Subject: Tracked carrier for supplies and casualties

Hello,

Our supply and rescue teams work in forest and hill country where no car gets through. We need a remotely driven, battery-powered tracked ground vehicle that carries stores out and brings casualties back. We expect to take 200 a year.

It must carry 250 kg in an open bed that can be loaded from either end. Three 600 x 400 mm boxes must fit on the floor. It also tows our rescue sled, 150 kg loaded, whose bridle ends in two bow shackles with 19 mm pins.

We want 15 km/h, 40 km on a charge and 4 kW of rated drive power. Laden, it has to climb long 10 degree slopes and short 20 degree ones, turn on the spot, and stay put on 20 degrees without power. If it dies, we must be able to drag it away. It needs 230 mm of clearance between the tracks, fords 400 mm of water, and works from -20 to +40 °C.

For transport it must fit into 1.85 x 1.25 x 1.5 m (length, width, height without antenna) and weigh no more than 400 kg empty. Batteries are changed by hand, so no piece of them may exceed 25 kg. Our chargers are for 48 V class lithium packs and give 25 A.

The driver needs a radio link and a forward camera that looks over the load. Our satellite terminal, 298 x 259 x 28 mm, 1.2 kg, 24 V, has to lie flat under open sky. People will hold on to anything that stands up: allow for 500 N, forward or back, 1.2 m above the ground. An emergency stop must be in reach from outside.

We can pay up to 40,000 euros each at that volume.

Regards,
Field equipment purchasing

The designer's answer:

**What the ground asks of each track**

I take 330 kg for the vehicle, so 580 kg laden, or 5690 N. With a rolling resistance of 0.08, a long 10 degree slope asks 5690 x (0.174 + 0.079) / 2 = 720 N of each track, and 20 degrees asks 1190 N. Turning on the spot is the harder continuous case. With the bogies level, the outer ground axles are 0.93 m apart, as are the tracks. At a side friction of 0.44, scrubbing takes 0.44 x 5690 x 0.93 / (4 x 0.93) = 630 N, and rolling brings it to about 860 N.

That settles the length. If I used the whole 1.85 m, the ground run would grow by about 0.2 m and the turn would need 1000 N, or all 1146 N that the motors give once the side friction reached 0.53. I keep the end wheels 1329 mm apart and accept a bed 1380 mm long.

**One gear for 15 km/h and for the hill**

The sprocket has 11 teeth at 60 mm pitch, which gives a working radius of 105 mm. The 4 kW become two 2 kW motors, one for each track, so steering needs no clutches. A motor that stops at 3000 rpm would need a ratio of 8:1 to reach the speed, and would pull only 460 N, too little for the 10 degree slope. I choose motors that hold their power from 2400 to 6100 rpm, with a 16:1 reducer. The rated 8 Nm then gives 8 x 16 x 0.94 / 0.105 = 1146 N up to 5.9 km/h, and the 16 Nm peak gives 2290 N. Motors that reach their 2 kW only at 3000 rpm are rated at 6.4 Nm and would give 917 N, too little for the sled on a long slope. A two-speed gearbox would do it too, at more cost and with one more thing to fail.

A chain from a motor amidships would need its own case or an opening toward the mud. I put motor, brake and planetary reducer in line with the sprocket instead. With its screw heads, each unit reaches 309 mm inward from its wall, so two of them fit into 654 mm with 35 mm between them. This sets the hull's width of 660 mm. The second unit needs 33 of those 35 mm to go in past the deck ledge, so the motors take their torque from a thickness of 140 mm, not from length.

A spring-applied brake of 12 Nm sits on each motor. Together they hold 2 x 12 x 16 / 0.105 = 3660 N, against 1950 N on 20 degrees. With the gears' own friction, a brake of 16 Nm could put 16 x 16 / 0.94 = 272 Nm through the reducer, which is rated at 260 Nm; 12 Nm makes 204 Nm. The motor's 16 Nm peak would do the same when it slows the vehicle, so the controllers must hold its braking to 14 Nm, which makes 14 x 16 / 0.94 = 238 Nm. A pull handle on the tail opens both for dragging, and its switch keeps the main contactor open meanwhile. The stop button drops the contactor and closes the brakes.

The track pulls hard on the sprocket, so its shaft gets its own two spherical roller bearings in the track frame. An Oldham coupling joins it to the reducer and takes up 1.4 mm of offset between welded structures. At 4.8 kN of track tension the two runs add up to 8.6 kN, of which the inner bearing takes 4.9 kN; it bears 44 kN standing.

**Keeping the belt on while the wheels move**

Rigid wheels would lift a whole side over every stone. Six sprung arms on each side would follow the ground best, but need twelve shock absorbers. I use three two-axle bogies a side; the outer two pivot in the frame, and the middle one hangs on an arm with the only shock. Pivots run dry in plastic bushes on stainless sleeves.

When the bogies rock, the belt's path changes, and its steel cord will not stretch. A plain tension screw would pass that straight into the bearings. My screw pushes the front idler through a stack of disc springs, set to about 2.7 kN, with 28 mm of recoil up to 6.4 kN. The slide has 50 mm of travel for fitting the endless belt.

Each track frame is a pair of 4 mm S355 plates, 51 mm apart, with tabbed webs. It is built complete on the bench, then set on two dowels and bolted to the hull with eight M10 screws.

**A dry hull that still breathes**

The hull is 3 mm mild steel, laser-cut, folded and welded. At 400 mm of water the shafts, 385 mm up, are awash, so each exit has a lip seal, an O-ring and sealed washers under its screws. The motors need outside air, and a vent in the hull's side would face the tracks' spray, just above the fording line. Air therefore enters and leaves by louvres inside the bed, no lower than 497 mm, and reaches the hull through closed ducts welded to the walls. Two fans move it over the controllers and past the motors. One-way valves drain the floor.

One battery would weigh 44 kg, so there are two packs of 22 kg, 50.4 V and 79 Ah each, with heaters for the cold. In each, 16 kg of NMC cells hold 16 x 250 = 4000 Wh, with fire barriers between them. They lift out through a hatch of their own after one clamp bar is undone.

**The bed and what stands on it**

The deck is 4 mm aluminium: 9.7 kg, where steel would be 28 kg. The floor is 632 mm wide between the vent covers. The sides flare out over the tracks to a rim 946 mm wide. They are aluminium skins riveted over tube ribs, and are fixed. A gate closes each end, hung on two pull-out pins and drawn shut by two latches.

An arch of 60 x 35 mm aluminium tube carries the camera head, 680 mm clear above the deck, and the satellite terminal on its left shoulder. A brace on each side takes the fore-and-aft pull. With all 500 N on one side, the brace carries 1.5 kN, or 380 N on each of its four foot rivets. The cable to the head runs up inside the right leg.

**What 200 a year pays for**

Press tools for a hull do not pay at this number, so sheet parts are laser-cut and folded, and tubes are sawn. One sprocket disc serves all four end wheels. The road wheels and their caps are the exception: 36 of each in a vehicle make 7200 a year, so they are moulded. The wheels are of glass-filled PBT, and their bearing seats are bored afterwards. Tracks, motors, reducers, brakes, shocks and all electrics but the control board are bought.

Assembly starts with the welded and coated hull. Drive units go in from above, then the track frames, belts, switchgear, packs, bed sides, deck, arch and gates.

**Check against the brief**

- Payload 250 kg: met for the deck with the load spread. The worst place is the battery hatch: over its 415 mm span, less the openings for its grips, the whole load gives 2453 x 415 / 8 / 1124 = 113 MPa, against a yield of 160 MPa. That leaves only 1.4 for bumps; spread over the boxes' 1200 mm, the load gives 39 MPa. The running gear is to be tested under it. The three boxes take 600 of 632 mm and 1200 of 1380 mm, and both ends open.
- Sled: met on the level; not yet shown up a long 10 degree slope with a full bed, where each track needs 720 + 345 = 1065 N against 1146 N. At the 355 kg found below, each track needs 751 + 345 = 1096 N. That holds up to a sled friction of 0.37, and I assume 0.3, so the sled's drag and the vehicle's own must be measured; if they are higher, it needs stronger motors. The two tail eyes have 20 mm holes. The full 4580 N pull of both tracks on one eye gives 29 MPa; on the level, a sled with a friction of 0.3 adds 220 N to each track.
- 15 km/h: met, at 15.1 km/h. Motors that stop at 6000 rpm would reach 14.9.
- 40 km: met by calculation for new, warm packs if the buyer's chargers fill them, to be tested. Laden on soft ground the motor shafts ask 2.1 kW at full speed. With an assumed 0.85 for motors and controllers, and 0.15 kW for brakes, fans, radio and terminal, the packs give 2.1 / 0.85 + 0.15 = 2.6 kW, so 40 km take 2.6 x 40 / 15 = 6.9 of their 8.0 kWh. Aged to 80%, they last 6.4 / 2.6 x 15 = 37 km, less what the heaters draw; more cells, within the 3 kg that each pack may still gain, can make that up. Iron phosphate packs of the same weight would hold 5.3 kWh. NMC cells burn more fiercely, and a casualty lies above them, so a pack must be shown to keep one cell's fire from spreading.
- 4 kW: met, by two motors rated at 2 kW.
- Slopes: 10 degrees met, with 1146 N against 720 N. 20 degrees is within the peak pull, but missed for balance; I estimate that the laden vehicle rears at about 25 degrees. That leaves 5 for starts, stops, bumps and the sled's pull, so the rear bogies must move back, and with them the ramp wheels 20 mm behind. A balance sum has to show how far, and the track frames and the belt's path must then be drawn anew. Every 100 mm makes the turn harder by 0.44 x 5690 x 0.1 / (4 x 0.93) = 67 N, which the motors can spare. The controllers must hold starts and backing speed to what the balance sum then allows.
- Turn on the spot: 860 N against 1146 N, to be tested, since the friction is assumed.
- Holding on 20 degrees: met by the brakes, to be tested for balance. Dragging: met; laden up 20 degrees it takes 2 x 1190 = 2380 N, which bends one pair of tow brackets at 1190 x 18 / 213 = 100 MPa, against 355 MPa for their S355 steel.
- Clearance: met, 246 mm at the frame brackets beside the tracks when the end bogies settle level, and 263 mm while their end wheels are raised.
- Fording and temperature: to be tested. At 4 kW the drives leave 4 / 0.85 - 4 = 0.7 kW of heat in the hull, so the louvres' airflow at +40 °C has to be worked out first.
- Size: met, 1647 x 1100 x 1350 mm with the gates shut.
- Mass: met at 330 kg. Adding up the pieces gives about 355 kg, so it must be weighed; both are under 400 kg.
- Battery pieces and charger: met for weight and current, 22 kg each, with a 30 A charge fuse. The packs have 14 cells in series and are full at 58.8 V. A charger that stops at 54.6 V would leave them about a quarter empty, and 8.0 x 0.75 = 6.0 kWh last only 6.0 / 2.6 x 15 = 35 km laden on soft ground, so the buyer must be asked where theirs stop.
- Camera, terminal and stop: met. The camera looks out 787 mm above the deck, the terminal lies level with the head's roof, and the stop is on the tail. Radio: met for control, missed for the camera's picture. Live video needs about 1 Mbit/s without a break, and the 868 MHz band's narrow channels and limits on sending time don't allow it. A broadband radio with its antenna must be added and tested.
- 500 N pull: met by calculation for the arch, fore and aft: the leg bends at 500 x 197 / 5880 = 17 MPa, where even weld-softened tube bears 50, and the foot rivets take 380 N of about 2 kN. The terminal's tray and the head's rubber mounts are to be tested.
- Price: not costed; quotes must be added up against the 40,000 euros. Laser-cut sheet, the shared disc, two shocks and bought drives serve it.

Weak spots: the bed is too short for a lying adult with both gates shut, so such a casualty rides on the sled. The buyer must say whether that will do; if not, the bed must grow within the 1.85 m. The lowered front gate lies on the tracks, and must be shut or taken off before driving. Nothing yet stops a driver who forgets it: a switch that the lowered gate opens must join the brake release's in the contactor's feed. Its place on the nose, its lead past the packs and its plug on the control board have to be worked out.

The model that follows has neither the moved rear bogies nor the gate's switch nor the broadband radio. All three hold up its release, and so does the packs' fire test.

design.py (build123d, millimetres) builds the pieces and their assembly, and ends with product, the parts list, where each made piece names the folder of its shop programs. Its other words: bodies: what moves as one, the first standing still; joins: how the copies of a body hold; joints: a tree, each at 0 in the pose drawn; stops: copies that meet at the end of a range; loops: pins that close a linkage; couples: gears, screws, belts and cables; rolls: how it runs on the floor; springs: their two ends; cables: drawn only; order: each copy with the way it comes from, and how far; show: about six seconds of the product at work; along: threaded on before the wire is fixed; carries: the load of its use; yearly: how many are made in a year; spec: the ratings, loads, sizes and flows of such a product; drives: what moves each axis; tools: tool points with their payload; tolerances: datums, sizes and fits that matter, by piece. Part 1 of 6:

FILE: design.py
"""Tracked carrier robot for supplies and casualty evacuation: 330 kg, 250 kg of payload, two 2 kW drives."""

import math
from collections import defaultdict

from build123d import *

# The nose points to -x and the left track lies at -y. Outlines of upright plates are given as (x, z).

LEFT, RIGHT = -1, 1
SIDES = (LEFT, RIGHT)
BASE = (Align.CENTER, Align.CENTER, Align.MIN)
HUNG = (Align.CENTER, Align.CENTER, Align.MAX)


def sin(angle):
    return math.sin(math.radians(angle))


def cos(angle):
    return math.cos(math.radians(angle))


def tan(angle):
    return math.tan(math.radians(angle))


def polar(radius, angle, centre=(0, 0)):
    return centre[0] + radius * cos(angle), centre[1] + radius * sin(angle)


def turned(point, angle, centre=(0, 0)):
    return polar(point[1], angle + 90, polar(point[0], angle, centre))


# ---------------------------------------------------------------- fasteners
CLEAR = {3: 3.4, 4: 4.5, 5: 5.5, 6: 6.6, 8: 9, 10: 11}  # clearance holes; a hole at the thread's size is tapped
CORE = {3: 2.5, 4: 3.3, 5: 4.2, 6: 5, 8: 6.8, 10: 8.5, 16: 14}  # tap drills
CAP_HEAD = {3: (5.5, 3, 2.5), 4: (7, 4, 3), 5: (8.5, 5, 4), 6: (10, 6, 5), 8: (13, 8, 6), 10: (16, 10, 8)}  # ISO 4762: across, high, key
BUTTON_HEAD = {4: (7.6, 2.2, 2.5), 5: (9.5, 2.75, 3), 6: (10.5, 3.3, 4), 8: (14, 4.4, 5), 10: (17.5, 5.5, 6)}  # ISO 7380
HEX_HEAD = {8: (13, 5.3), 10: (16, 6.4), 16: (24, 10)}  # ISO 4017: across flats, high
NYLOC = {4: (7, 3.2, 5), 6: (10, 5.2, 7), 8: (13, 6.8, 9.2), 10: (16, 8.4, 11.4)}  # ISO 10511: across flats, hexagon, whole height
RIVET_D, RIVET_HOLE, RIVET_HEAD, RIVET_CROWN, RIVET_BULB = 4.8, 5.1, 9.5, 1.8, 7  # the coat leaves 4.94 of the hole, as ISO 15973 asks
PRESS, PLASTIC_PRESS = 0.02, 0.1  # by which a bore is smaller than the bearing or seal that it grips
WELD_NUT_D, WELD_NUT_SPIGOT, WELD_NUT_HOLE, WELD_NUT_L, WELD_NUT_TAP = 16, 10, 10.2, 16, 10  # blind M5, so that no water follows the screw into the hull
SLIP = 0.3  # play of a tab, boss or axle in the laser-cut opening where it is welded
DOWEL_OVERSIZE, DOWEL_PLAY = 0.012, 0.1  # a dowel is m6 in its reamed hole, and a piece that comes off it has this play

# ---------------------------------------------------------------- track and wheels
TRACK_Y, TRACK_W, TRACK_LINKS = 465, 170, 59
CARCASS, TREAD, CORD = 12, 18, 10  # thickness of the belt, height of its bars, steel cord above the inner face
DRIVE_HOLE = (34, 16)
GUIDE_Y, GUIDE_FOOT, GUIDE_TIP, GUIDE_H = 24, (26, 20), (10, 12), 22
TREAD_FOOT = [(-24, 83), (4, 83), (4, 42), (24, 26), (20, 10), (-24, 22)]
TREAD_TOP = [(-14, 65), (-6, 65), (-6, 37), (13, 23), (11, 18), (-14, 28)]
HUB_Z, IDLER_X, SPROCKET_X = 385, -678, 651
TEETH, ROOT_R, TIP_R, DISC_T, DISC_BORE = 11, 95, 110, 10, 60
TOOTH_FOOT, TOOTH_TIP, DISC_HOLE_D, DISC_HOLE_R = 26, 13, 30, 69
WHEEL_R, WHEEL_W, WHEEL_IN = 70, 42, 39  # WHEEL_IN: from the track's middle to a wheel's inner face
WHEEL_RIBS, WHEEL_WALL, WHEEL_RIB, WHEEL_RIM_R, WHEEL_RING_R, WHEEL_WEB = 8, 3.5, 2.4, 58, 44, 28
WHEEL_RIDGE, WHEEL_LIP, WHEEL_RIB_FOOT = 2, 3, 12  # the ridge between a wheel's two bearings, wide and high; where its inner ribs begin
DRAFT = tan(1)
ROLLING_R = WHEEL_R - 0.3  # the wheels sink a little into the rubber
GROUND_WHEEL_Z = CARCASS + TREAD + ROLLING_R
FRONT_RAMP, REAR_RAMP, RETURN_ROLLER = (-626, 244), (574, 243), (0, 425)
WHEEL_BEARING, HUB_BEARING = (20, 47, 14), (25, 47, 12)  # 6204 and 6005: bore, outside, width
DRIVE_BEARING = (25, 52, 18)  # 22205 with spherical rollers, which bear the track's tension and align themselves in two separate plates
WHEEL_SEAT, WHEEL_SPACER_D = WHEEL_BEARING[2] + WHEEL_RIDGE, 28  # from the wheel's inner face to its outer bearing; washer to DIN 988
AXLE_D, CIRCLIP_GROOVE, CIRCLIP_SLOT, CIRCLIP_T = 25, 19, 1.3, 1.2  # groove to DIN 471

# ---------------------------------------------------------------- suspension
BOGIE_HALF, BOGIE_DROP, BOGIE_T, BOGIE_TILT, BOGIE_SWING = 92, 50, 12, 11, 12
BOGIE_END_R, HORN, HORN_R = 21, (24, 18), 6  # the horns meet the arm's web at the end of the swing
BOGIE_Z = GROUND_WHEEL_Z + BOGIE_DROP * cos(BOGIE_TILT) + BOGIE_HALF * sin(BOGIE_TILT)
FRONT_PIVOT, REAR_PIVOT, MIDDLE_PIVOT = (-405, BOGIE_Z), (341, BOGIE_Z), (-37, GROUND_WHEEL_Z + BOGIE_DROP)
SCRAPER = (36, 140, 3)
BOSS_D, BUSH, BUSH_FLANGE, BUSH_OVERSIZE = 32, (20, 23, 16.5), (30, 1.5), 0.06  # dry-running plastic bush in a reamed bore
PIVOT_PLAY, PIVOT_BORE, PIVOT_HOLE, SLEEVE_PLAY = 0.4, 10.2, 10.5, 0.08
ARM_PIVOT, ARM_GAP, ARM_T, ARM_RANGE = (155, 209), 35, 4, (-2, 12)
ARM_OUTLINE = [(-58, 128), (-20, 128), (177, 184), (177, 233), (140, 233), (-12, 199), (-24, 224), (-58, 224)]
ARM_WEB_L, ARM_WEB_T, ARM_TAB, ARM_WEB_SLOPE = 90, 8, 50, 4  # the web is level when the arm is about half way up
ARM_WEB_AT = turned((12, HORN[0] * sin(BOGIE_SWING) + HORN[1] * cos(BOGIE_SWING) + HORN_R + ARM_WEB_T / 2), ARM_WEB_SLOPE, MIDDLE_PIVOT)
ARM_FLANGE_L, ARM_FLANGES = 150, [(1, 16, 137), (-1, 10, 155)]  # they box the arm in against the side force of a turn: over or under the boss, slope, reach
DOUBLER = (24, 40, 3)
SHOCK_FOOT, SHOCK_L, SHOCK_ANGLE, SHOCK_D = (-35, 209), 276, 30, 40
SHOCK_TOP = polar(SHOCK_L, SHOCK_ANGLE, SHOCK_FOOT)
SHOCK_OUT = (ARM_GAP + ARM_T) / 2  # its axis lies in the outer arm plate
SHOCK_MOUTH, SHOCK_CAP, SHOCK_CAN, SHOCK_ROD_D, SHOCK_EYE_D, CLEVIS_H, CLEVIS_L = 100, 256, (150, 222), 14, 26, 24, 48
SHOCK_PIN_D, SHOCK_SLEEVE_L, CLEVIS_W, CLEVIS_PIN_D = 16, 20, 25, 10
CLEVIS_BOSS_D, CLEVIS_BUSH = 20, (CLEVIS_PIN_D, 12, 12)
SHOCK_POST_D, SHOCK_SPIGOT = 25, 20  # the shock's upper eye lies between a post on the inner plate and an ear on the outer one
SHOCK_EAR, SHOCK_EAR_T = [(172, 373), (177, 386), (201, 386), (223, 351), (223, 300), (214, 300)], 12

# ---------------------------------------------------------------- track frames
FRAME_T, FRAME_GAP, FRAME_BOTTOM, PIVOT_LOBE_R = 4, 51, 162, 24
FRAME_IN, FRAME_OUT = FRAME_GAP / 2, FRAME_GAP / 2 + FRAME_T
FORK_RAIL_Z, TUNNEL_MOUTH, TUNNEL_END = 350, -474, -208
FRAME_NOSE = [(-77, 255), (-177, FRAME_BOTTOM), (-535, FRAME_BOTTOM), (-650, 228), (-691, 305), (-693, FORK_RAIL_Z), (TUNNEL_MOUTH, FORK_RAIL_Z)]
FRAME_WAIST = [(-262, 428), (TUNNEL_END, 428), (TUNNEL_END, 362), (-198, 362), (-198, 342), (-110, 342), (-93, 360), (-52, 360), (-22, 448), (22, 448), (52, 400)]
FRAME_HEEL = [(606, 250), (596, 222), (470, FRAME_BOTTOM), (113, FRAME_BOTTOM), (89, 188), (127, 225)]
OUTER_OUTLINE = [*FRAME_NOSE, (TUNNEL_MOUTH, 414), (-310, 414), *FRAME_WAIST, (510, 400), (560, 412), (598, 325), *FRAME_HEEL, (112, 264), (229, 333), (205, 375), (25, 300), (-45, 268)]
INNER_OUTLINE = [*FRAME_NOSE, (TUNNEL_MOUTH, 414), (-462, 442), (-325, 442), (-315, 428), *FRAME_WAIST, (345, 400), (372, 442), (500, 442), (525, 415), (SPROCKET_X, 428), (681, 354), *FRAME_HEEL, (60, 255)]
HEX_WINDOW = [(-201, 311), (-135, 311), (-111, 273), (-197, 197), (-238, 197), (-264, 234)]
OUTER_WINDOWS = [HEX_WINDOW,
                 [(-632, 310), (-550, 310), (-575, 276), (-612, 276)],
                 [(-460, 336), (-427, 336), (-503, 250), (-517, 265)],
                 [(-400, 336), (-347, 336), (-430, 230), (-488, 230)],
                 [(-321, 336), (-249, 336), (-335, 230), (-411, 230)],
                 [(293, 360), (375, 360), (400, 316), (233, 246)],
                 [(400, 360), (473, 360), (515, 270), (479, 235)],
                 [(421, 283), (460, 215), (450, 210), (267, 210)]]
INNER_WINDOWS = [HEX_WINDOW, [(-380, 336), (-300, 336), (-340, 285), (-420, 285)], [(293, 360), (355, 360), (355, 300), (250, 256)]]
WEB_L, WEB_TAB, LONG_WEB_L, LONG_WEB_TAB, LONG_WEB_PITCH, TAB_PROUD = 80, 64, 240, 70, 128, 1.2
SLIDE_W, SLIDE_H, SLIDE_WALL, SLIDE_PLAY = 50, 40, 3, 0.5
TUNNEL_HALF = SLIDE_H / 2 + SLIDE_PLAY + FRAME_T / 2
WEBS = [(-406, 209, 0), (-212, 182, 0), (-261, 291, 49), (317, 259, 22), (220, 183, 0), (494, 212, 20)]  # x, z, slope
LONG_WEBS = [(-347, HUB_Z - TUNNEL_HALF, 0), (-347, HUB_Z + TUNNEL_HALF, 0), (370, 391, 0)]
OUTRIGGER_X, OUTRIGGER_W, OUTRIGGER_T, OUTRIGGER_Z = (-397, 436), 128, 4, (238, 442)
FRAME_BOLT_PITCH, FRAME_BOLT_Z = 80, (258, 427)
FRAME_BOLTS = [(x + k * FRAME_BOLT_PITCH / 2, z) for x in OUTRIGGER_X for k in (-1, 1) for z in FRAME_BOLT_Z]
OUTRIGGER_TAB, OUTRIGGER_TAB_Z = (40, 2.5), 375  # on each leg, into a slot of the hull's wall: long, deep
FRAME_DOWEL, FRAME_DOWEL_SLOT = (8, 16), 16  # one in each outrigger: the rear one places the frame, and the front one levels it by a slot
FRAME_DOWELS = [(x, FRAME_BOLT_Z[0]) for x in OUTRIGGER_X]
PLATE_T, PLATE_NOSE_R = 8, 46
PLATE_OUTLINE = [(478, 396), (482, 355), (525, 280), (606, 292), polar(PLATE_NOSE_R, -45, (SPROCKET_X, HUB_Z)), polar(PLATE_NOSE_R, 102, (SPROCKET_X, HUB_Z))]
PLATE_BOLTS = [(501 + 45 * column + 16 * row, 379 + 13 * column - 34 * row) for column in range(2) for row in range(3)]
PLATE_DOWEL, PLATE_DOWELS = (6, 12), [(524, 385), (556, 317)]  # reamed through both plates while a mandrel holds the two housings in line
ACCESS_D = 15  # holes in the inner plate through which those bolts go in
COVER_T, COVER_OUT, COVER_LIP = 2, FRAME_OUT + SHOCK_EAR_T, 13
COVER_EDGE, COVER_EDGE_L, COVER_SLOPE = (-50, 312), 244, 20
COVER_OUTLINE = [(204, 388), (226, 352), (224, 272), (184, 230), (140, 232), (52, 253), (-20, 243), (-112, 268)]
COVER_WINDOWS = [[(52, 313), (137, 288), (5, 268)], [(105, 325), (177, 359), (205, 297)]]
COVER_POSTS = [(-78, 275), (55, 331), (107, 351), (209, 277), (175, 244)]
POST_D, POST_SPIGOT, POST_TAP = 14, 10, 18

# ---------------------------------------------------------------- idler fork and hubs
FORK_T, FORK_NOSE_R, FORK_TOP, FORK_L = 5, 43, 38, 150
FORK_BOTTOM = HUB_Z - FORK_RAIL_Z - SLIDE_PLAY
KEEPER_OUTLINE, KEEPER_T = [(26, -46), (82, -46), (82, -17), (34, -17), (26, -28)], 3
KEEPER_SCREWS = [(42, -25), (72, -25)]
PLUG_WELD_D, FORK_PLUG_WELDS, BLOCK_PLUG_WELDS = 7, [(126, -8), (140, -8)], [(-217, 360), (-217, 410)]
TENSION_TRAVEL, TENSION_D, TENSION_PITCH, TENSION_L, TENSION_NUT = 50, 16, 2, 120, (24, 8)
NUT_PRELOAD = 0.04  # by which the tightened lock nut stretches its screw
BLOCK_T, BLOCK_H, SLIDE_PLUG_T, SLIDE_START = 16, 65, 8, -562
SLIDE_END = TUNNEL_END - BLOCK_T - TENSION_TRAVEL
# The screw pushes the fork through a stack of disc springs in the slide tube, with 2.7 kN as set and 6.4 kN at the end of the recoil.
# That holds the track at 1.8 kN to 4.8 kN, and gives it 40 more when a bogie rocks or a stone passes
SPRING_DISC, SPRING_DISCS, SPRING_PRELOAD, RECOIL = (31.5, 16.3, 2, 2.75), 78, 18, 28  # DIN 2093, group 2: outside, bore, thick, high
SPRING_FREE = SPRING_DISCS * SPRING_DISC[3]
SPRING_FITTED = SPRING_FREE - SPRING_PRELOAD
SPRING_SEAT_T, SEAT_WELD_D, THRUST_T, THRUST_PLAY, PLUG_SUNK = 10, 9, 12, 1, 2
SPRING_ROD_D, SPRING_ROD_SPIGOT, SPRING_ROD_PLAY, SPIGOT_OVERSIZE = 16, (10, 11), 0.5, 0.03
TENSION_TIP = SLIDE_END - SPRING_PRELOAD - 1  # the thrust plate stays in the tube when the spring is let off
SPRING_END = TENSION_TIP - THRUST_T
SPRING_START = SPRING_END - SPRING_FITTED
SPRING_ROD_L = SPRING_END - (SLIDE_START + PLUG_SUNK + SLIDE_PLUG_T) - RECOIL  # its tip meets the plug within the discs' working travel
HOUSING_FLANGE, HOUSING_LIP, HOUSING_PLAY = 6, 2, 0.2
IDLER_HOUSING, DRIVE_HOUSING = (80, 54, 42), (84, 59, 46)  # diameters of flange, spigot and lip
IDLER_SCREW_R, DRIVE_SCREW_R = 34, 35.5
BEARING_SLIP, BEARING_FLOAT = 0.01, 0.75  # the outer rings slide in their H7 seats, and stand off the lips by more than the weldment strays
DRIVE_SCREW_ANGLE, DRIVE_SUNK = 135, 1  # the drive bearings lie so far below their housings' faces
IDLER_HALF = SLIDE_W / 2 - HOUSING_FLANGE - BEARING_FLOAT
DRIVE_IN = -FRAME_OUT - HOUSING_FLANGE + DRIVE_SUNK  # inner face of the inner drive bearing, from the track's middle
DRIVE_OUT = FRAME_OUT + PLATE_T + HOUSING_FLANGE - DRIVE_SUNK
HUB_NOSE_D, HUB_BOSS_D, HUB_SHOULDER_D, WASHER_D, WASHER_T, END_TAP = 31, 40, 68, 37, 5, 20
DRIVE_KEY, COUPLING_KEY, MOTOR_KEY = (8, 7, 40, 4), (8, 7, 28, 4), (6, 6, 20, 3.5)  # DIN 6885: wide, high, long, depth in the shaft
KEY_TURNS = (0, 180)  # behind the reducer every seat has two square-ended keys, which bear 108 to 127 MPa at the motor's peak
SEAL, SEAL_RAMP = (35, 47, 7), (32, 3.5)  # DIN 3760, and the cone that leads its lip on to the shaft: small end, length

# ---------------------------------------------------------------- hull
HULL_T, HULL_HALF, BELLY_Z, HULL_TOP, WALL_TOP = 3, 330, 300, 480, 526
HULL_IN, FLOOR_Z = HULL_HALF - HULL_T, BELLY_Z + HULL_T
MID_X, NOSE_X, CHIN_Z, CHIN_L, BROW_Z, BEVEL, LAND = 70, -665, 318, 60, 440, 55, 40
TAIL_X = 2 * MID_X - NOSE_X  # the tail repeats the nose
BEVEL_TOP_X = NOSE_X + (HULL_TOP - BROW_Z) / tan(BEVEL)
HALF_PROFILE = [(BEVEL_TOP_X + LAND, HULL_TOP), (BEVEL_TOP_X, HULL_TOP), (NOSE_X, BROW_Z), (NOSE_X, CHIN_Z), (NOSE_X + CHIN_L, BELLY_Z)]
TUB_PROFILE = HALF_PROFILE + [(2 * MID_X - x, z) for x, z in reversed(HALF_PROFILE)]
LEDGE, LEDGE_L = 25, 1333.6
WALL_RIB, WALL_RIB_TOE, WALL_RIB_T = 30, 8, 6
WALL_RIB_X = [x + way * OUTRIGGER_W / 2 for x in OUTRIGGER_X for way in (-1, 1)]  # behind each outrigger's legs
BULKHEADS, BULKHEAD_FLANGE = [(-475, 1), (40, -1), (460, -1)], 50  # x of the web, way of the flange
LOOM_HOLES, LOOM_Z, LOOM_HOLE_D = (-240, -50, 50, 240), 420, 40
FAN, FAN_T, FAN_PITCH, FAN_Y, FAN_Z = 92, 25, 82.5, 160, 385
# The fans draw air in over the controllers and drive it out past the motors. It comes and goes by louvres inside the bed, and by closed
# ducts on the outside of the walls, so that the hull has no opening under 497 and none toward the tracks
VENT_X, VENT_Z, VENT_WINDOW = (240, 548), 508, (66, 22)
VENT_FLANGE, VENT_DEPTH, VENT_PITCH, VENT_MAT = (112, 32, 3), 9, 98, 4
DUCT_W, DUCT_DEPTH, DUCT_Z, DUCT_PORT, DUCT_PORT_Z = 76, 30, (410, 525), (66, 28), 438  # the port leads through the wall into the hull
DUCT_NOTCH = (120, 20)  # in the foot of the outer skin: wide, up the slope
DRAIN_HOLE, DRAIN_X = 12, (-540, 0, 435, 720)  # a one-way valve in the floor of each bay and of each duct
NOSE_RIVET_Y, NOSE_RIVET_Z, NOSE_RIVET_UP = 317, 425, 15
DECK_T, DECK_HALF, DECK_END = 4, 322, BEVEL_TOP_X + 4
GASKET_T, GASKET_GAP = 3, 2  # the deck is screwed down on to the weld nuts, which stand proud by the gap
DECK_Z = HULL_TOP + GASKET_GAP + DECK_T
SEAM, SEAM_NUTS, DECK_PITCH, DECK_SCREW_Y = 27, (15, 39), 186, 312  # SEAM and its nuts: from a bulkhead's web
DECK_SEAMS = [x + way * SEAM for x, way in BULKHEADS[:2]]
DECK_ROW, LAND_NUT_X = [k * DECK_PITCH for k in (-1, 0, 1)], BEVEL_TOP_X + 22
LEDGE_NUTS = [(k - 3.5) * DECK_PITCH for k in range(8)]
DECK_SCREWS = [*[(MID_X + x, side * DECK_SCREW_Y) for x in LEDGE_NUTS for side in SIDES],
               *[(x, y) for x in (LAND_NUT_X, 2 * MID_X - LAND_NUT_X) for y in DECK_ROW],
               *[(x + way * nut, y) for x, way in BULKHEADS[:2] for nut in SEAM_NUTS for y in DECK_ROW]]
LOOM_SOCKET_Z, LOOM_OUT = 430, 18  # the mast loom is plugged to the right wall under the leg, and rises so far from the wall
LOOM_GUARD, LOOM_GUARD_T, LOOM_GUARD_Z, LOOM_GUARD_FOOT = (48, 32), 2, (396, 467, 503), 26  # wide, deep; its bottom, its top at the wall and outboard
LOOM_GUARD_SCREWS = (410, 440)
PULL_FLANGE, PULL_CUP, PULL_PITCH, PULL_Y = (50, 112, 1), (36, 80, 15), 98, 200  # two grips sunk into the battery hatch
TOW_Y, TOW_Z, TOW_REACH, TOW_T, TOW_GAP, TOW_FOOT, TOW_H, TOW_EAR_R = 210, 377, 46, 4, 8, 30, 80, 20
TOW_BOLT_Y, TOW_BOLT_Z, BACKING = 24, 28, (76, 80, 8)
SHACKLE_ROD, SHACKLE_PIN, SHACKLE_EYE, SHACKLE_JAW, SHACKLE_BOW_R, SHACKLE_DROP = 16, 19, 38, 27, 29.5, 51
PANEL_Z, ISOLATOR_Y, RELEASE_Y, CHARGE_Y, STOP_Y = 380, -158, -92, 90, 154  # on the tail, between the posts of the lowered gate
GUARD_Y, GUARD_T, GUARD_ROOT, GUARD_REACH, GUARD_NOSE_R = (50, 200), 8, 72, 39, 19  # four ribs stand further out than the controls
EYE_T, EYE_H, EYE_LAP, EYE_Z, EYE_X, EYE_D = 10, 52, 46, 352, 21, 20  # a towing eye at each corner of the tail, clear of the controls
GATE_REST_Z = 338  # the lowered gate lies on two rubber stops
STOP_HOLE, PANEL_UNIT_HOLE, PANEL_UNIT_PITCH, GLAND_D = 22.3, 46, 64, 16  # IEC 60947-5-1 hole for the stop button

# ---------------------------------------------------------------- drives and electrics
# The motor gives its rated torque up to 2400 rpm (5.9 km/h) and its rated power from there to MOTOR_RPM (15 km/h).
# Each track pulls 1146 N for good and 2290 N at the peak; laden, a 10 degree slope asks 720 N, a turn on the spot 860 N and 30 degrees 1620 N.
RATIO, MOTOR_RPM, MOTOR_RATED, MOTOR_PEAK, GEAR_EFFICIENCY = 16, 6100, 8, 16, 0.94
REDUCER_D, REDUCER_L, REDUCER_PILOT, REDUCER_PCD, REDUCER_SOCKET = 115, 120, (80, 6), 100, 50
MOTOR_D, MOTOR_L, MOTOR_SQUARE, MOTOR_FLANGE, MOTOR_PCD, MOTOR_SHAFT, MOTOR_STUB = 140, 135, 130, 12, 155, 19, 32
BRAKE_D, BRAKE_L, BRAKE_PCD, BRAKE_DISC, BRAKE_HUB = 128, 48.4, 112, (96, 9), (34, 20)
YOKE, YOKE_AT, YOKE_PIN, YOKE_REACH, YOKE_SWING = (133, 143, 14), 12, 8, 106, 8  # the brake's release lever: inside, outside, wide; behind the motor
BRAKE_SOCKET, BRAKE_SOCKET_AT = (14, 6), 41  # wide, high; behind the motor
RELEASE_TRAVEL, RELEASE_DEPTH, RELEASE_GUIDE_D = 30, 50, 13
RELEASE_SWITCH, RELEASE_SWITCH_AT, RELEASE_SOCKET = (34, 20, 18), 38, (15, 6)  # behind the tail; wide, high
CARRIER_D, CARRIER_T, CARRIER_HOLE, BONDED_SEAL = 126, 14, 10.5, (10.7, 12.6, 16, 1.5)  # the seal: lip, inside of its ring, outside, thick
O_RING, O_RING_SEAT = (118, 2.5), 1.9
COUPLING_D, COUPLING_BORE, COUPLING_HUB, COUPLING_DISC, COUPLING_DOG, COUPLING_GAP = 70, 30, 27, 19, (16, 8), 1
COUPLING_SEAT, COUPLING_SCREW_AT, COUPLING_SLEEVE, SET_SCREW_L = 34, 12, (76, 37), 16
WALL_U, SHAFT_COLLAR_D = HULL_IN - TRACK_Y, 33  # the wall's inner face, from the track's middle
COUPLING_IN = WALL_U + HULL_T + CARRIER_T + 1 + SEAL_RAMP[1]
COUPLING_OUT = COUPLING_IN + 2 * (COUPLING_HUB + COUPLING_GAP) + COUPLING_DISC
SHAFT_KEYWAYS = [(COUPLING_KEY, COUPLING_BORE, COUPLING_OUT - COUPLING_SEAT + COUPLING_KEY[2] / 2), (DRIVE_KEY, DRIVE_BEARING[0], (DRIVE_IN + DRIVE_OUT) / 2)]  # key, seat, middle
STUB_KEYWAYS = [(DRIVE_KEY, DRIVE_BEARING[0], WALL_U - REDUCER_SOCKET + 27), (COUPLING_KEY, COUPLING_BORE, COUPLING_IN + COUPLING_SEAT - COUPLING_KEY[2] / 2)]
PACK, PACK_X, PACK_PLAY, CLAMP_POST, CLAMP_W, CLAMP_T = (340, 272, 150), -235, 4, (30, 12), 40, 8  # the play, on each side, is more than the weldment strays
CLAMP_SCREW, CLAMP_HOLE, CLAMP_WASHER = 6, 9, (6.4, 17, 3)
PAD, PAD_GAP = (36, 240, 6), 4
PACK_BUFFER, PACK_BUFFER_PITCH, PACK_BUFFER_Z = (30, 20, 6), 160, (14, 120)  # rounded strips fill that play and lead the packs in: long, wide, thick
CLAMP_POST_H = PACK[2] + PAD_GAP
PACK_Y = (PACK[1] + CLAMP_POST[1]) / 2 + PACK_PLAY
GUIDE, GUIDE_L = 25, 560
TRAY, TRAY_X, TRAY_POST_D, TRAY_POST_H, TRAY_POSTS = (340, 580, 5), 235, 20, 12, [(x, y) for x in (-155, 155) for y in (-278, 0, 278)]
TRAY_Z = FLOOR_Z + TRAY_POST_H + TRAY[2]
UNIT_FOOT = 4
UNITS = {"Motor controller": ((170, 120, 55), [(55, -185), (55, 185)]),  # size, places on the tray
         "Contactor": ((94, 64, 54), [(-100, -75)]),
         "Main fuse": ((100, 56, 30), [(-95, -200)]),
         "Converter fuse": ((80, 30, 28), [(-95, 0)]),
         "Converter": ((110, 74, 34), [(-95, 200)]),
         "Return bar": ((110, 50, 24), [(-95, 75)]),
         "Brake chopper": ((140, 56, 36), [(65, -88)]),
         "Dump resistor": ((190, 56, 30), [(65, 88)])}
STUD_D, STUD_H = 11, 6
STUDS = {"Motor controller": {"plus": (-55, -35), "minus": (-55, 35), "bus in": (-30, -18), "bus out": (-30, 18), "sensors": (-8, 0), "U": (15, 0), "V": (35, 0), "W": (55, 0)},
         "Contactor": {"in": (-20, -18), "tap": (-20, 18), "left": (20, -18), "right": (20, 18), "chopper": (20, 0), "coil": (0, 0)},
         "Main fuse": {"left": (-22, -16), "right": (-22, 16), "charge": (0, 0), "out": (22, 0)},
         "Converter fuse": {"in": (-14, 0), "out": (14, 0)},
         "Converter": {"plus": (-25, -20), "minus": (-25, 20), "out": (25, 0)},
         "Return bar": {"left pack": (-30, -12), "charge": (-10, -12), "left": (10, -12), "chopper": (30, -12),
                        "right pack": (-30, 12), "converter": (-10, 12), "spare": (10, 12), "right": (30, 12)},
         "Brake chopper": {"plus": (-44, -14), "minus": (-44, 14), "out": (-8, 0), "back": (14, 0)},
         "Dump resistor": {"out": (-8, 0), "back": (14, 0)}}
SOCKETS = {("Motor controller", "bus in"): 16, ("Motor controller", "bus out"): 20, ("Motor controller", "sensors"): 24,
           ("Contactor", "coil"): 12, ("Converter", "out"): 18}  # these are keyed sockets for latching plugs, each of its own width; the others are studs
SOCKET_T, PANEL_UNIT_DEPTH, PANEL_STUD, PANEL_STUD_PITCH = 10, 48, (8, 12), 24
PACK_SOCKET, PACK_SOCKET_Y, POLE_PITCH = (12, 36, 24), 95, 14
BOARD, BOARD_AT, BOARD_HOLES, BOARD_Z = (110, 90, 1.6), (60, 0), [(x, y) for x in (-50, 50) for y in (-40, 40)], 10  # BOARD_Z: above the tray
CASE, CASE_WALL, CASE_LID_T, CASE_BOSS_D, CASE_SEAL = (168, 102, 40), 3, 3, 8, (13, 3)  # the board's sealed case with its feet; a cable seal: across, high
BOARD_PLUGS = {"supply": (-34, 34), "right bus": (-14, 34), "left fan": (8, 34), "right fan": (30, 34), "mast": (-46, 8),
               "left bus": (-34, -34), "contactor": (-14, -34), "left brake": (8, -34), "right brake": (30, -34), "stop": (46, 8), "release": (46, -7)}
LEAD_D = {"supply": 6, "mast": 7, "bus": 5, "fan": 3, "contactor": 4, "brake": 4, "stop": 4, "release": 4}  # the board's cables, by their kind

# ---------------------------------------------------------------- bed
SKIN_T, FLARE, SIDE_FOOT, SIDE_H, SIDE_THICK, SIDE_LIP, SIDE_HALF = 2, 54, (353, 495), 204, 46, 28, 690
SKIRT_Y, SKIRT_Z, OUTER_SKIN_FOOT = HULL_IN - SKIN_T, DECK_Z + 2, -33.5
FOLD_UP = (SKIRT_Y - SIDE_FOOT[0] + SIDE_THICK * sin(FLARE)) / cos(FLARE)  # where the skirt meets the flare, up the slope
RIB_X, RIB_SPAN, RIB_RIVETS, RIB_CLEAT = [-603, -295, 41, 330, 2 * MID_X + 603], (22, 180), (60, 108), 74
RIB_LOW, RIB_END_HIGH, RIB_HIGH = 38, 106, 140  # rivets of the outer skin, up the slope
OUTER_RIB_RIVETS = [(x, up) for x in RIB_X for up in (RIB_LOW, RIB_HIGH if x in RIB_X[1:-1] else RIB_END_HIGH)]
INNER_RIB_RIVETS = [(x, up) for x in RIB_X[::2] for up in (RIB_CLEAT if x == RIB_X[2] else RIB_RIVETS[0], RIB_RIVETS[1])]
LIP_RIVETS = [(MID_X + (k - 3.5) * 189, SIDE_H - 16) for k in range(8)]
SKIRT_RIVETS = [(x, 503) for x in (-580, -440, -290, -30, 345, 470, 720)]
PATCH_OUTLINE = [(58, 126), (312, 126), (312, 58), (58, 58)]
PATCH_RIVETS = [(x, up) for x in (70, 185, 300) for up in (116, 68)]
KNEE_T, KNEE_FOOT, KNEE_FOOT_Z, KNEE_OUT, KNEE_UP = 4, 34, (314, 452), (20, 38, 31), 152  # a steel knee ties each end rib to the hull; from the wall at its toe, heel and neck
KNEE_RIB_RIVETS, KNEE_WALL_RIVETS, KNEE_RIVET_IN, KNEE_NOTCH = (36, 140), (328, 420, 440), 22, (8, 20)
GATE_W, GATE_T, GATE_WALL, GATE_POST_Y = 40, 20, 2, 235
RIB_INWARD = 2 * SKIN_T + GATE_W / 2  # the ribs are of the gates' tube
GATE_X = MID_X - SIDE_HALF - 1 - GATE_T / 2
GATE_FACE = GATE_X - GATE_T / 2
GATE_BOTTOM, GATE_TOP = SIDE_FOOT[1], SIDE_FOOT[1] + (SIDE_H - 2) * sin(FLARE) + GATE_W * cos(FLARE)
STRAP_W, STRAP_T, STRAP_TOP, STRAP_KNEE, STRAP_RIVETS = 30, 5, 584, 499, (515, 546, 572)  # the straps bear a knee on the lowered gate
STRAP_SLOT, STRAP_SLOTS, CATCH_SLOT, CATCH_SLOTS = (16, 4), (555, 563), (8, 3), (139, 148, 178, 188, 198)
GATE_END_RIVET, GATE_END_VENT = 182, (147, 6)  # in the outer face of the end tubes, up the slope; the vent's diameter
BUMPER, BUMPER_AT = (20, 15.5, 10), (166, 22)  # up the slope and inward; the latches draw the gate 2 into it
RAIL_UP, RAIL_W, RAIL_T, RAIL_HALF, RAIL_SCREWS = 35, 20, 4, 320, (-290, -113, 113, 290)  # the rail bears the hinges between its screws
HINGE_PIN_D, HINGE_BORE, HINGE_RISE, LUG_T, LUG_R = 10, 10.6, 11.5, 4, 10
HINGE = turned((RAIL_UP, RAIL_T + HINGE_RISE), BEVEL, (NOSE_X, BROW_Z))
CATCH_W, CATCH_H, CATCH_T, CATCH_SPAN, CATCH_RIVETS, CATCH_SEAT = 26, 12, 2, (108, SIDE_H + 16), (122, 165), 7
CATCH_LOBE, CATCH_RAMP = 22, 40  # the open latch's bail lands on a ramp, which leads it into the notch
LATCH_IN, LATCH_TAIL, LATCH_W, LATCH_T, LATCH_WIRE = 60, 132, 44, 2, 5
LATCH_PIVOT_Z, LATCH_BAIL_Z, LATCH_RISE, LATCH_THROW, LATCH_PIN, LATCH_HOLES = 12, 8, 9, 13, 6, (-24, -76)
LATCH_X = MID_X - SIDE_HALF + LATCH_IN
LATCH_REACH = LATCH_X - GATE_FACE + CATCH_SEAT + LATCH_WIRE / 2

# ---------------------------------------------------------------- mast
MAST_X, MAST_W, MAST_D, MAST_WALL = 105, 35, 60, 2
MAST_FRONT, MAST_Y = MAST_X - MAST_D / 2, HULL_HALF + MAST_W / 2
KNEE_Z, ARCH_Z, ARCH_SLOPE = 1075, 1187, 38  # on the tubes' middle lines
ARCH_Y, ARCH_TOP = MAST_Y - (ARCH_Z - KNEE_Z) / tan(ARCH_SLOPE), ARCH_Z + MAST_W / 2
FOOT_Z = SIDE_FOOT[1] + (2 * SKIN_T + 0.5 + (MAST_Y - SIDE_FOOT[0]) * sin(FLARE)) / cos(FLARE)
BRACE_LEAN, BRACE_APEX = 31, 1003
BRACE_TOP_Z = BRACE_APEX - MAST_D / 2 / sin(BRACE_LEAN)
FOOT_ROWS, FOOT_PITCH = (497, 511), 30
GUSSET_T, GUSSET_Z = 2, (897, 1020)
LEG_RIVETS = [(MAST_X + dx, z) for dx in (-17, 17) for z in (909, 959, 1009)]
BRACE_RIVETS = [(65, 966), (51, 943), (30, 909), (62, 909)]
CAP_L, CAP_UP, CAP_RIVETS = 30, 16, [(21, -8), (21, 8)]
CLEAT_OUTLINE, CLEAT_RIVETS = [(0, 22), (26, 22), (50, 84), (0, 84)], [(12, 32), (MAST_FRONT - 1 - RIB_X[2], RIB_CLEAT)]
LOOM_EXIT, GROMMET_HOLE = (115, 186), 20
SKIN_GROMMET, SKIN_GROMMET_UP = (32, 25), -5  # hole and bore, in the outer skin under the leg's open foot
SHOULDER_OUTLINE = [(-172, 1171), (-172, 1196), (-198, 1250), (-232, 1221), (-302, 1221), (-310, 1150), (-278, 1112), (-203, 1171)]  # (y, z)
BAR_RIVETS = [(-182, 1196), (-196, 1196), (-182, 1179), (-195, 1179)]
SLOPE_RIVETS = [(along, out) for along in (30, 58, 86) for out in (-8, 8)]  # down the slope from the arch's corner, and across it
STUB_Y, STUB_Z, STUB_RIVET = -280, (1176, 1294), (-288, 1187)
WING_RIVETS, WING_TAB, WING_TAB_Z = [(-247, 1208), (-284, 1208)], (-236, -298), (1199, 1224)
DISH_Y, DISH_TRAY, DISH_WALL_H, DISH_TOP, WING_T, DISH_END_T = -300, (276, 326), 35, 1347, 2, 3
WING_SAG, DISH_LEDGE, DISH_TAB, DISH_SCREW_IN, DISH_SCREW_Z = 16, 34, 22, 11, (8, 21)
TERMINAL, TERMINAL_PLATE, TERMINAL_SCREW_Y = (259, 298, 28), (60, 90, 4), 33

# ---------------------------------------------------------------- head
SADDLE_L, SADDLE_T, SADDLE_H, SADDLE_RIVETS = 170, 2, 34, (-67, 0, 67)
HEAD_BASE, BUFFERS, BUFFER_D, BUFFER_H = (156, 140, 3), [(x, y) for x in (-64, 64) for y in (-50, 50)], 20, 15
HEAD_Z = ARCH_TOP + SADDLE_T + HEAD_BASE[2] + BUFFER_H
HEAD_FRONT, HEAD_L, HEAD_T, HEAD_WALL_T, HEAD_RECESS = -5, 240, 2, 5, 5
HEAD_SECTION = [(-115, 95), (-108, 20), (-62, 0), (62, 0), (108, 20), (115, 95)]  # (y, height above its floor)
ROOF_SECTION, ROOF_OVERHANG = [(-121, 105), (-55, 123), (55, 123), (121, 105)], (15, 5)
FACE_OUTLINE, FACE_T = [(-104, 86), (-100, 23), (-60, 7), (60, 7), (100, 23), (104, 86)], 3
FACE_SCREWS = [(y, z) for y in (-91, 0, 91) for z in (28, 74)]
DRAWER_SCREWS = [(y, z) for y, z in FACE_SCREWS if y]
HEAD_WINDOW, HEAD_WINDOW_Y, HEAD_AXIS_Z = (72, 56), 45, 49
CAMERA, CAMERA_NECK, MODULE, MODULE_SCREW_PITCH = (74, 66, 50), 24, (66, 46, 110), 44
HEAD_DRAIN, HEAD_DRAIN_D = (20, 0), 6
HEAD_PAD, WHIP_AT, WHIP_L, WHIP_SLEEVE = (150, 112, 6), (174, 79), 500, 150
PORT_PANEL, PORT_X, PORT_UP, PORT_SOCKET = (156, 52, 4), 120, 40, 21
PORT_RIVETS = [(x, y) for x in (-68, 68) for y in (-17, 17)]
SPARE_PORTS = [(x, 17) for x in (-45, -24, 24, 45)]


# ================================================================ sketches and features that several pieces share
def outline(points, radius=0):
    with BuildSketch() as shape:
        Polygon(*points, align=None)
        if radius:
            fillet(shape.vertices(), radius)
    return shape.sketch


def half_section(points):
    """The half section (radius, z) of a round piece."""
    return Plane.XZ * outline(points)


def behind(points, thickness):
    """The line that runs at a sheet's thickness to the left of the given one."""
    ways = [(Vector(b) - Vector(a)).normalized() for a, b in zip(points, points[1:])]
    normals = [Vector(-way.Y, way.X) for way in ways]
    pairs = zip(normals[:1] + normals, normals + normals[-1:])
    return [tuple(Vector(point) + (a + b) * (thickness / (1 + a.dot(b))))[:2] for point, (a, b) in zip(points, pairs)]


def folded(points, thickness, radius=None):
    """The section of a bent sheet: one face runs through the points and the metal lies to their left."""
    back, inside = behind(points, thickness), radius or thickness
    with BuildSketch() as section:
        Polygon(*points, *reversed(back), align=None)
        for k in range(1, len(points) - 1):
            to_left = (Vector(points[k]) - Vector(points[k - 1])).cross(Vector(points[k + 1]) - Vector(points[k])).Z > 0
            for corner, outside in ((points[k], to_left), (back[k], not to_left)):
                fillet(section.vertices().sort_by_distance(Vector(corner))[0], inside + thickness * outside)
    return section.sketch


def holes(points, diameter):
    """Round holes in the sketch that is being drawn."""
    with Locations(*points):
        Circle(diameter / 2, mode=Mode.SUBTRACT)


def drill(points, way, diameter, depth):
    """Holes that start at the points and run along a direction, in the piece that is being built."""
    with Locations(*[Plane(point, z_dir=way).location for point in points]):
        Cylinder(diameter / 2, depth, align=BASE, mode=Mode.SUBTRACT)


def facing(origin, z_dir, x_dir=None):
    return Plane(origin, x_dir=x_dir, z_dir=z_dir).location


def ring(bore, outside, z0, z1):
    return half_section([(bore / 2, z0), (outside / 2, z0), (outside / 2, z1), (bore / 2, z1)])


def stepped(steps, bores=(), edge=0.5):
    """A turned outline from steps (diameter, from, to) and bores, both listed along z; every outside corner has a lead-in."""
    points = [(d / 2, z) for d, *span in steps for z in span]
    points += [(d / 2, z) for d, *span in reversed(bores) for z in reversed(span)] or [(0, steps[-1][2]), (0, steps[0][1])]
    profile = []
    for before, corner, after in zip(points[-1:] + points, points, points[1:] + points[:1]):
        come, go = Vector(corner) - Vector(before), Vector(after) - Vector(corner)
        if come.cross(go).Z > 0 and corner[0] > 0 and min(come.length, go.length) > 1.9 * edge:
            profile += [tuple(Vector(corner) - come.normalized() * edge)[:2], tuple(Vector(corner) + go.normalized() * edge)[:2]]
        else:
            profile.append(corner)
    return profile


def blind_thread(size, top, depth, way=-1, point=140):
    """A tapped hole on the axis of the piece that is being built, with its tap drill's depth and point."""
    core = CORE[size] / 2
    drilled = depth + 0.5 * size
    section = [(0, 0), (size / 2, 0), (size / 2, depth), (core, depth), (core, drilled), (0, drilled + core / tan(point / 2))]
    revolve(half_section([(r, top + way * z) for r, z in section]), Axis.Z, mode=Mode.SUBTRACT)


def tabbed(length, gap, tab, centres, inner, outer):
    """A web between two plates, with tabs that pass through them."""
    with BuildSketch() as web:
        Rectangle(length, gap)
        with Locations(*[(x, (outer - inner) / 2) for x in centres]):
            Rectangle(tab, gap + inner + outer)
    return web.sketch


def tube(width, height, wall, length, start=(0, 0), end=(0, 0)):
    """A rectangular tube along z in the piece that is being built; start and end are the saw's mitre and bevel."""
    with BuildSketch(Plane.XY.offset(-150)) as section:
        RectangleRounded(width, height, wall + 0.5)
        RectangleRounded(width - 2 * wall, height - 2 * wall, 0.5, mode=Mode.SUBTRACT)
    extrude(section.sketch, amount=length + 300, dir=(0, 0, 1))
    for z, (mitre, bevel), keep in ((0, start, Keep.TOP), (length, end, Keep.BOTTOM)):
        split(bisect_by=Plane((0, 0, z), z_dir=(-tan(mitre), -tan(bevel), 1)), keep=keep)


def drill_placed(where, points, way, diameter=RIVET_HOLE, depth=MAST_WALL):
    """Holes given in the vehicle's frame, in a piece that will stand at where."""
    own = Plane(where)
    drill([own.to_local_coords(Vector(point)) for point in points], own.to_local_coords(own.origin + Vector(way)), diameter, depth)


# ================================================================ the track's path
def bogie_axles(pivot, tilt):
    return [turned((way * BOGIE_HALF, -BOGIE_DROP), tilt, pivot) for way in (-1, 1)]


TRACK_WHEELS = [((IDLER_X, HUB_Z), ROOT_R), (FRONT_RAMP, ROLLING_R),
                *[(axle, ROLLING_R) for axle in bogie_axles(FRONT_PIVOT, -BOGIE_TILT) + bogie_axles(REAR_PIVOT, BOGIE_TILT)],
                (REAR_RAMP, ROLLING_R), ((SPROCKET_X, HUB_Z), ROOT_R), (RETURN_ROLLER, ROLLING_R)]


def track_runs():
    """For each wheel: centre, radius, the angles at which the track meets and leaves it, and the straight run that follows."""
    pairs = list(zip(TRACK_WHEELS, TRACK_WHEELS[1:] + TRACK_WHEELS[:1]))
    leaves = [math.degrees(math.atan2(b[1] - a[1], b[0] - a[0]) - math.acos((ra - rb) / math.dist(a, b))) for (a, ra), (b, rb) in pairs]
    return [(a, ra, meet, meet + (leave - meet) % 360, math.sqrt(math.dist(a, b) ** 2 - (ra - rb) ** 2))
            for ((a, ra), (b, rb)), meet, leave in zip(pairs, leaves[-1:] + leaves, leaves)]


def cord_length(runs):
    return sum(math.radians(leave - meet) * (radius + CORD) + straight for _, radius, meet, leave, straight in runs)


TRACK_RUNS = track_runs()
TRACK_PITCH = cord_length(TRACK_RUNS) / TRACK_LINKS


def on_track(links):
    """The point on the track's inner face so many links from the top of the idler, and the angle of its outward normal."""
    rest = links % TRACK_LINKS * TRACK_PITCH
    for centre, radius, meet, leave, straight in TRACK_RUNS:
        arc = math.radians(leave - meet) * (radius + CORD)
        if rest <= arc + straight:
            angle = min(meet + math.degrees(rest / (radius + CORD)), leave)
            return turned((radius, max(rest - arc, 0)), angle, centre), angle
        rest -= arc + straight


def track_loop(offset):
    with BuildSketch(Plane.XZ) as loop:
        with BuildLine():
            for (centre, radius, meet, leave, straight) in TRACK_RUNS:
                ThreePointArc(*[polar(radius + offset, angle, centre) for angle in (meet, (meet + leave) / 2, leave)])
                Line(polar(radius + offset, leave, centre), turned((radius + offset, straight), leave, centre))
        make_face()
    return loop.sketch


def link_frame(links):
    (x, z), angle = on_track(links)
    return facing((x, 0, z), (cos(angle), 0, sin(angle)), (sin(angle), 0, -cos(angle)))


IDLER_PHASE = on_track(1)[1]
SPROCKET_PHASE = on_track(math.ceil(cord_length(TRACK_RUNS[:7]) / TRACK_PITCH) + 1)[1]

def make_track():
    def block(foot, z0, top, z1):
        return Solid.make_loft([Wire.make_polygon([(x, y, z) for x, y in points]) for points, z in ((foot, z0), (top, z1))], ruled=True)

    def pad(size, y):
        return [(a * size[0] / 2, y + b * size[1] / 2) for a, b in ((-1, -1), (1, -1), (1, 1), (-1, 1))]

    bars = {way: block([(x, way * y) for x, y in TREAD_FOOT], CARCASS - 5, [(x, way * y) for x, y in TREAD_TOP], CARCASS + TREAD) for way in SIDES}
    guides = [block(pad(GUIDE_FOOT, way * GUIDE_Y), 2, pad(GUIDE_TIP, way * GUIDE_Y), -GUIDE_H) for way in SIDES]
    with BuildPart() as track:
        extrude(track_loop(CARCASS), amount=TRACK_W / 2, both=True)
        extrude(track_loop(0), amount=TRACK_W / 2, both=True, mode=Mode.SUBTRACT)
        with Locations(*[link_frame(k) for k in range(TRACK_LINKS)]):
            Box(*DRIVE_HOLE, 3 * CARCASS, mode=Mode.SUBTRACT)
        add([bars[way].moved(link_frame(k + 0.5 + way / 4)) for k in range(TRACK_LINKS) for way in SIDES]
            + [guide.moved(link_frame(k + 0.5)) for k in range(TRACK_LINKS) for guide in guides], clean=False)
        split(bisect_by=Plane.XY.offset(-0.001), keep=Keep.TOP)  # bars that are just leaving the ground are pressed flat
    return track.part


# ================================================================ wheels
WHEEL_BORE_R, BEARING_TOP = (WHEEL_BEARING[1] - PLASTIC_PRESS) / 2, WHEEL_SEAT + WHEEL_BEARING[2]
CAP_GROOVE = (WHEEL_BORE_R + 0.5, BEARING_TOP + 1, BEARING_TOP + 3)  # radius, from, to


def make_wheel():
    """Moulded about z: the inner face is z = 0, the ribbed face z = WHEEL_W. It parts round the middle of the tread."""
    seat, half, under = WHEEL_BORE_R, WHEEL_W / 2, WHEEL_WEB - WHEEL_WALL
    hub, rim, ridge, crown = seat + 4, WHEEL_RIM_R, WHEEL_SEAT - WHEEL_RIDGE, WHEEL_W - WHEEL_WALL
    section = [(WHEEL_R - half * DRAFT, 0), (WHEEL_R, half), (WHEEL_R - (half - 3) * DRAFT, WHEEL_W - 3), (WHEEL_R - 1.5, WHEEL_W - 1), (WHEEL_R - 4, WHEEL_W),
               (rim + 1.5, WHEEL_W), (rim, WHEEL_W - 1.5), (rim - 0.3, WHEEL_WEB),
               (WHEEL_RING_R + 1.3, WHEEL_WEB), (WHEEL_RING_R + 1.1, WHEEL_WEB + 7), (WHEEL_RING_R - 1.1, WHEEL_WEB + 7), (WHEEL_RING_R - 1.3, WHEEL_WEB),
               (hub + 0.3, WHEEL_WEB), (hub, WHEEL_W - 0.5), (hub - 0.5, WHEEL_W), (seat + 0.8, WHEEL_W), (seat, WHEEL_W - 0.8), (seat, WHEEL_SEAT),
               (seat - WHEEL_LIP, WHEEL_SEAT), (seat - WHEEL_LIP, ridge), (seat, ridge), (seat, 0.8), (seat + 0.8, 0), (hub - 0.15, 0), (hub + 0.3, under),
               (rim + 3, under), (rim + 3.3, crown), (WHEEL_R - 4.1, crown), (WHEEL_R - 3.3, 0)]
    outer_rib = [(-WHEEL_RIB / 2 - 0.2, WHEEL_WEB - 1), (WHEEL_RIB / 2 + 0.2, WHEEL_WEB - 1), (WHEEL_RIB / 2 - 0.1, WHEEL_W - 2), (0.1 - WHEEL_RIB / 2, WHEEL_W - 2)]
    inner_rib, rim_rib = ([(way * (WHEEL_RIB / 2 - 0.3 + (z - WHEEL_RIB_FOOT) * DRAFT), z) for way, z in ((-1, WHEEL_RIB_FOOT), (1, WHEEL_RIB_FOOT), (1, top + 1), (-1, top + 1))]
                          for top in (under, crown))
    with BuildPart() as wheel:
        revolve(half_section(section), Axis.Z)
        revolve(ring(seat, 2 * CAP_GROOVE[0], *CAP_GROOVE[1:]), Axis.Z, mode=Mode.SUBTRACT)
        for section, start, end in ((outer_rib, hub - 1, rim + 1.5), (inner_rib, hub - 1, rim + 2), (rim_rib, rim + 1.5, WHEEL_R - 2)):
            rib = extrude(Plane.YZ.offset(start) * outline(section), amount=end - start, mode=Mode.PRIVATE)
            with PolarLocations(0, WHEEL_RIBS):
                add(rib)
    return wheel.part


CAP_SKIRT_R, CAP_BEAD, CAP_FLOOR, CAP_H = WHEEL_BORE_R - 0.03, (WHEEL_BORE_R + 0.35, 2.6), 6, WHEEL_W - BEARING_TOP - 1


def make_wheel_cap():
    """Its bead snaps into the hub's groove as its skirt meets the bearing's outer ring, at z = 0."""
    skirt, (bead, crest) = CAP_SKIRT_R, CAP_BEAD
    section = [(0, CAP_FLOOR), (skirt - 1.9, CAP_FLOOR), (skirt - 1.6, 0), (skirt - 0.4, 0), (skirt, 1.1), (bead, crest), (bead, crest + 0.3), (skirt, crest + 0.3),
               (skirt - 0.1, CAP_FLOOR), (skirt - 0.6, CAP_FLOOR + 1), (skirt - 1.2, CAP_H), (skirt - 3.4, CAP_H), (skirt - 4.4, CAP_FLOOR + 2), (0, CAP_FLOOR + 2)]
    with BuildPart() as cap:
        revolve(half_section(section), Axis.Z)
    return cap.part


BEARING_U = WHEEL_IN + WHEEL_SEAT
CIRCLIP_U = BEARING_U + WHEEL_BEARING[2]
AXLE_HALF = CIRCLIP_U + 4
AXLE_PROFILE = stepped([(WHEEL_BEARING[0], -AXLE_HALF, -WHEEL_IN), (AXLE_D, -WHEEL_IN, WHEEL_IN), (WHEEL_BEARING[0], WHEEL_IN, AXLE_HALF)])


def make_axle():
    with BuildPart() as axle:
        revolve(half_section(AXLE_PROFILE), Axis.Z)
        for start in (CIRCLIP_U, -CIRCLIP_U - CIRCLIP_SLOT):
            revolve(ring(CIRCLIP_GROOVE, AXLE_D, start, start + CIRCLIP_SLOT), Axis.Z, mode=Mode.SUBTRACT)
    return axle.part


def make_sprocket():
    """The toothed disc of both end wheels; its teeth enter the track's drive holes."""
    tooth = [(ROOT_R - 4, -TOOTH_FOOT / 2 - 2), (TIP_R, -TOOTH_TIP / 2), (TIP_R, TOOTH_TIP / 2), (ROOT_R - 4, TOOTH_FOOT / 2 + 2)]
    with BuildPart() as disc:
        with BuildSketch() as flat:
            Circle(ROOT_R)
            with PolarLocations(0, TEETH):
                Polygon(*tooth, align=None)
            fillet(flat.vertices(), 5)
            Circle((DISC_BORE + SLIP) / 2, mode=Mode.SUBTRACT)
            with PolarLocations(DISC_HOLE_R, TEETH):
                Circle(DISC_HOLE_D / 2, mode=Mode.SUBTRACT)
        extrude(amount=DISC_T)
    return disc.part


def hub_profile(inner, outer):
    """A short nose at each end bears on the inner ring of a bearing."""
    steps = [(HUB_NOSE_D, inner, inner + 1), (HUB_BOSS_D, inner + 1, -DISC_T), (DISC_BORE, -DISC_T, DISC_T / 2), (HUB_SHOULDER_D, DISC_T / 2, DISC_T),
             (HUB_BOSS_D, DISC_T, outer - 1), (HUB_NOSE_D, outer - 1, outer)]
    return stepped(steps, [(HUB_BEARING[0] + 0.03, inner, outer)])


IDLER_HUB_PROFILE = hub_profile(-IDLER_HALF, IDLER_HALF)
DRIVE_HUB_SPAN = (DRIVE_IN + DRIVE_BEARING[2], DRIVE_OUT - DRIVE_BEARING[2])
DRIVE_HUB_PROFILE = hub_profile(*DRIVE_HUB_SPAN)
HUB_KEYWAY_TO = HUB_BEARING[0] / 2 + 3.3


def make_idler_hub():
    with BuildPart() as hub:
        revolve(half_section(IDLER_HUB_PROFILE), Axis.Z)
    return hub.part


def make_drive_hub():
    with BuildPart() as hub:
        revolve(half_section(DRIVE_HUB_PROFILE), Axis.Z)
        Box(2 * HUB_KEYWAY_TO, DRIVE_KEY[0], 100, mode=Mode.SUBTRACT)
    return hub.part


IDLER_SHAFT_HALF = IDLER_HALF + HUB_BEARING[2] - 0.5
IDLER_SHAFT_PROFILE = stepped([(HUB_BEARING[0], -IDLER_SHAFT_HALF, IDLER_SHAFT_HALF)])
DRIVE_SHAFT_END = DRIVE_OUT - 0.5
DRIVE_SHAFT_STEPS = [(COUPLING_BORE, COUPLING_OUT - COUPLING_SEAT, COUPLING_OUT), (SHAFT_COLLAR_D, COUPLING_OUT, DRIVE_IN), (DRIVE_BEARING[0], DRIVE_IN, DRIVE_SHAFT_END)]
STUB_STEPS = [(DRIVE_BEARING[0], WALL_U - REDUCER_SOCKET, WALL_U + REDUCER_PILOT[1]), (SEAL[0], WALL_U + REDUCER_PILOT[1], COUPLING_IN), (COUPLING_BORE, COUPLING_IN, COUPLING_IN + COUPLING_SEAT)]


def make_idler_shaft():
    with BuildPart() as shaft:
        revolve(half_section(IDLER_SHAFT_PROFILE), Axis.Z)
        for way in (-1, 1):
            blind_thread(10, way * IDLER_SHAFT_HALF, END_TAP, -way)
    return shaft.part


def cut_keyways(keyways):
    """The cutter's round ends lie beyond the keys; at a shaft's end the keyways run out."""
    for (wide, high, long, deep), seat, middle in keyways:
        for turn in KEY_TURNS:
            with BuildSketch(Plane.YZ.rotated((0, 0, turn)).offset(seat / 2 - deep)) as slot:
                with Locations((0, middle)):
                    SlotCenterToCenter(long, wide, rotation=90)
            extrude(slot.sketch, amount=high, mode=Mode.SUBTRACT)


def make_drive_shaft():
    """z runs outward from the track's middle; two keys drive it in the coupling, and two drive the hub."""
    with BuildPart() as shaft:
        revolve(half_section(stepped(DRIVE_SHAFT_STEPS, edge=0.7)), Axis.Z)
        blind_thread(10, DRIVE_SHAFT_END, END_TAP)
        cut_keyways(SHAFT_KEYWAYS)
    return shaft.part


def stub_profile(stock=0):
    """The outer end of the seal's track is a cone."""
    profile = stepped([(diameter + stock, start, end) for diameter, start, end in STUB_STEPS], edge=0.7 + stock / 2)
    corner, ramp = profile.index(max(profile)), SEAL_RAMP[1] * (1 + stock / (SEAL[0] - SEAL_RAMP[0]))
    profile[corner:corner + 2] = [((SEAL[0] + stock) / 2, COUPLING_IN - ramp), (SEAL_RAMP[0] / 2, COUPLING_IN)]
    return profile


def make_output_stub():
    """It is keyed in the reducer before the seal goes on, so that no key passes the lip"""
    with BuildPart() as stub:
        revolve(half_section(stub_profile()), Axis.Z)
        cut_keyways(STUB_KEYWAYS)
    return stub.part


WASHER_PROFILE = stepped([(HUB_NOSE_D, 0, 1), (WASHER_D, 1, WASHER_T)], [(CLEAR[10], 0, WASHER_T)], edge=0.4)


def make_end_washer():
    with BuildPart() as washer:
        revolve(half_section(WASHER_PROFILE), Axis.Z)
    return washer.part
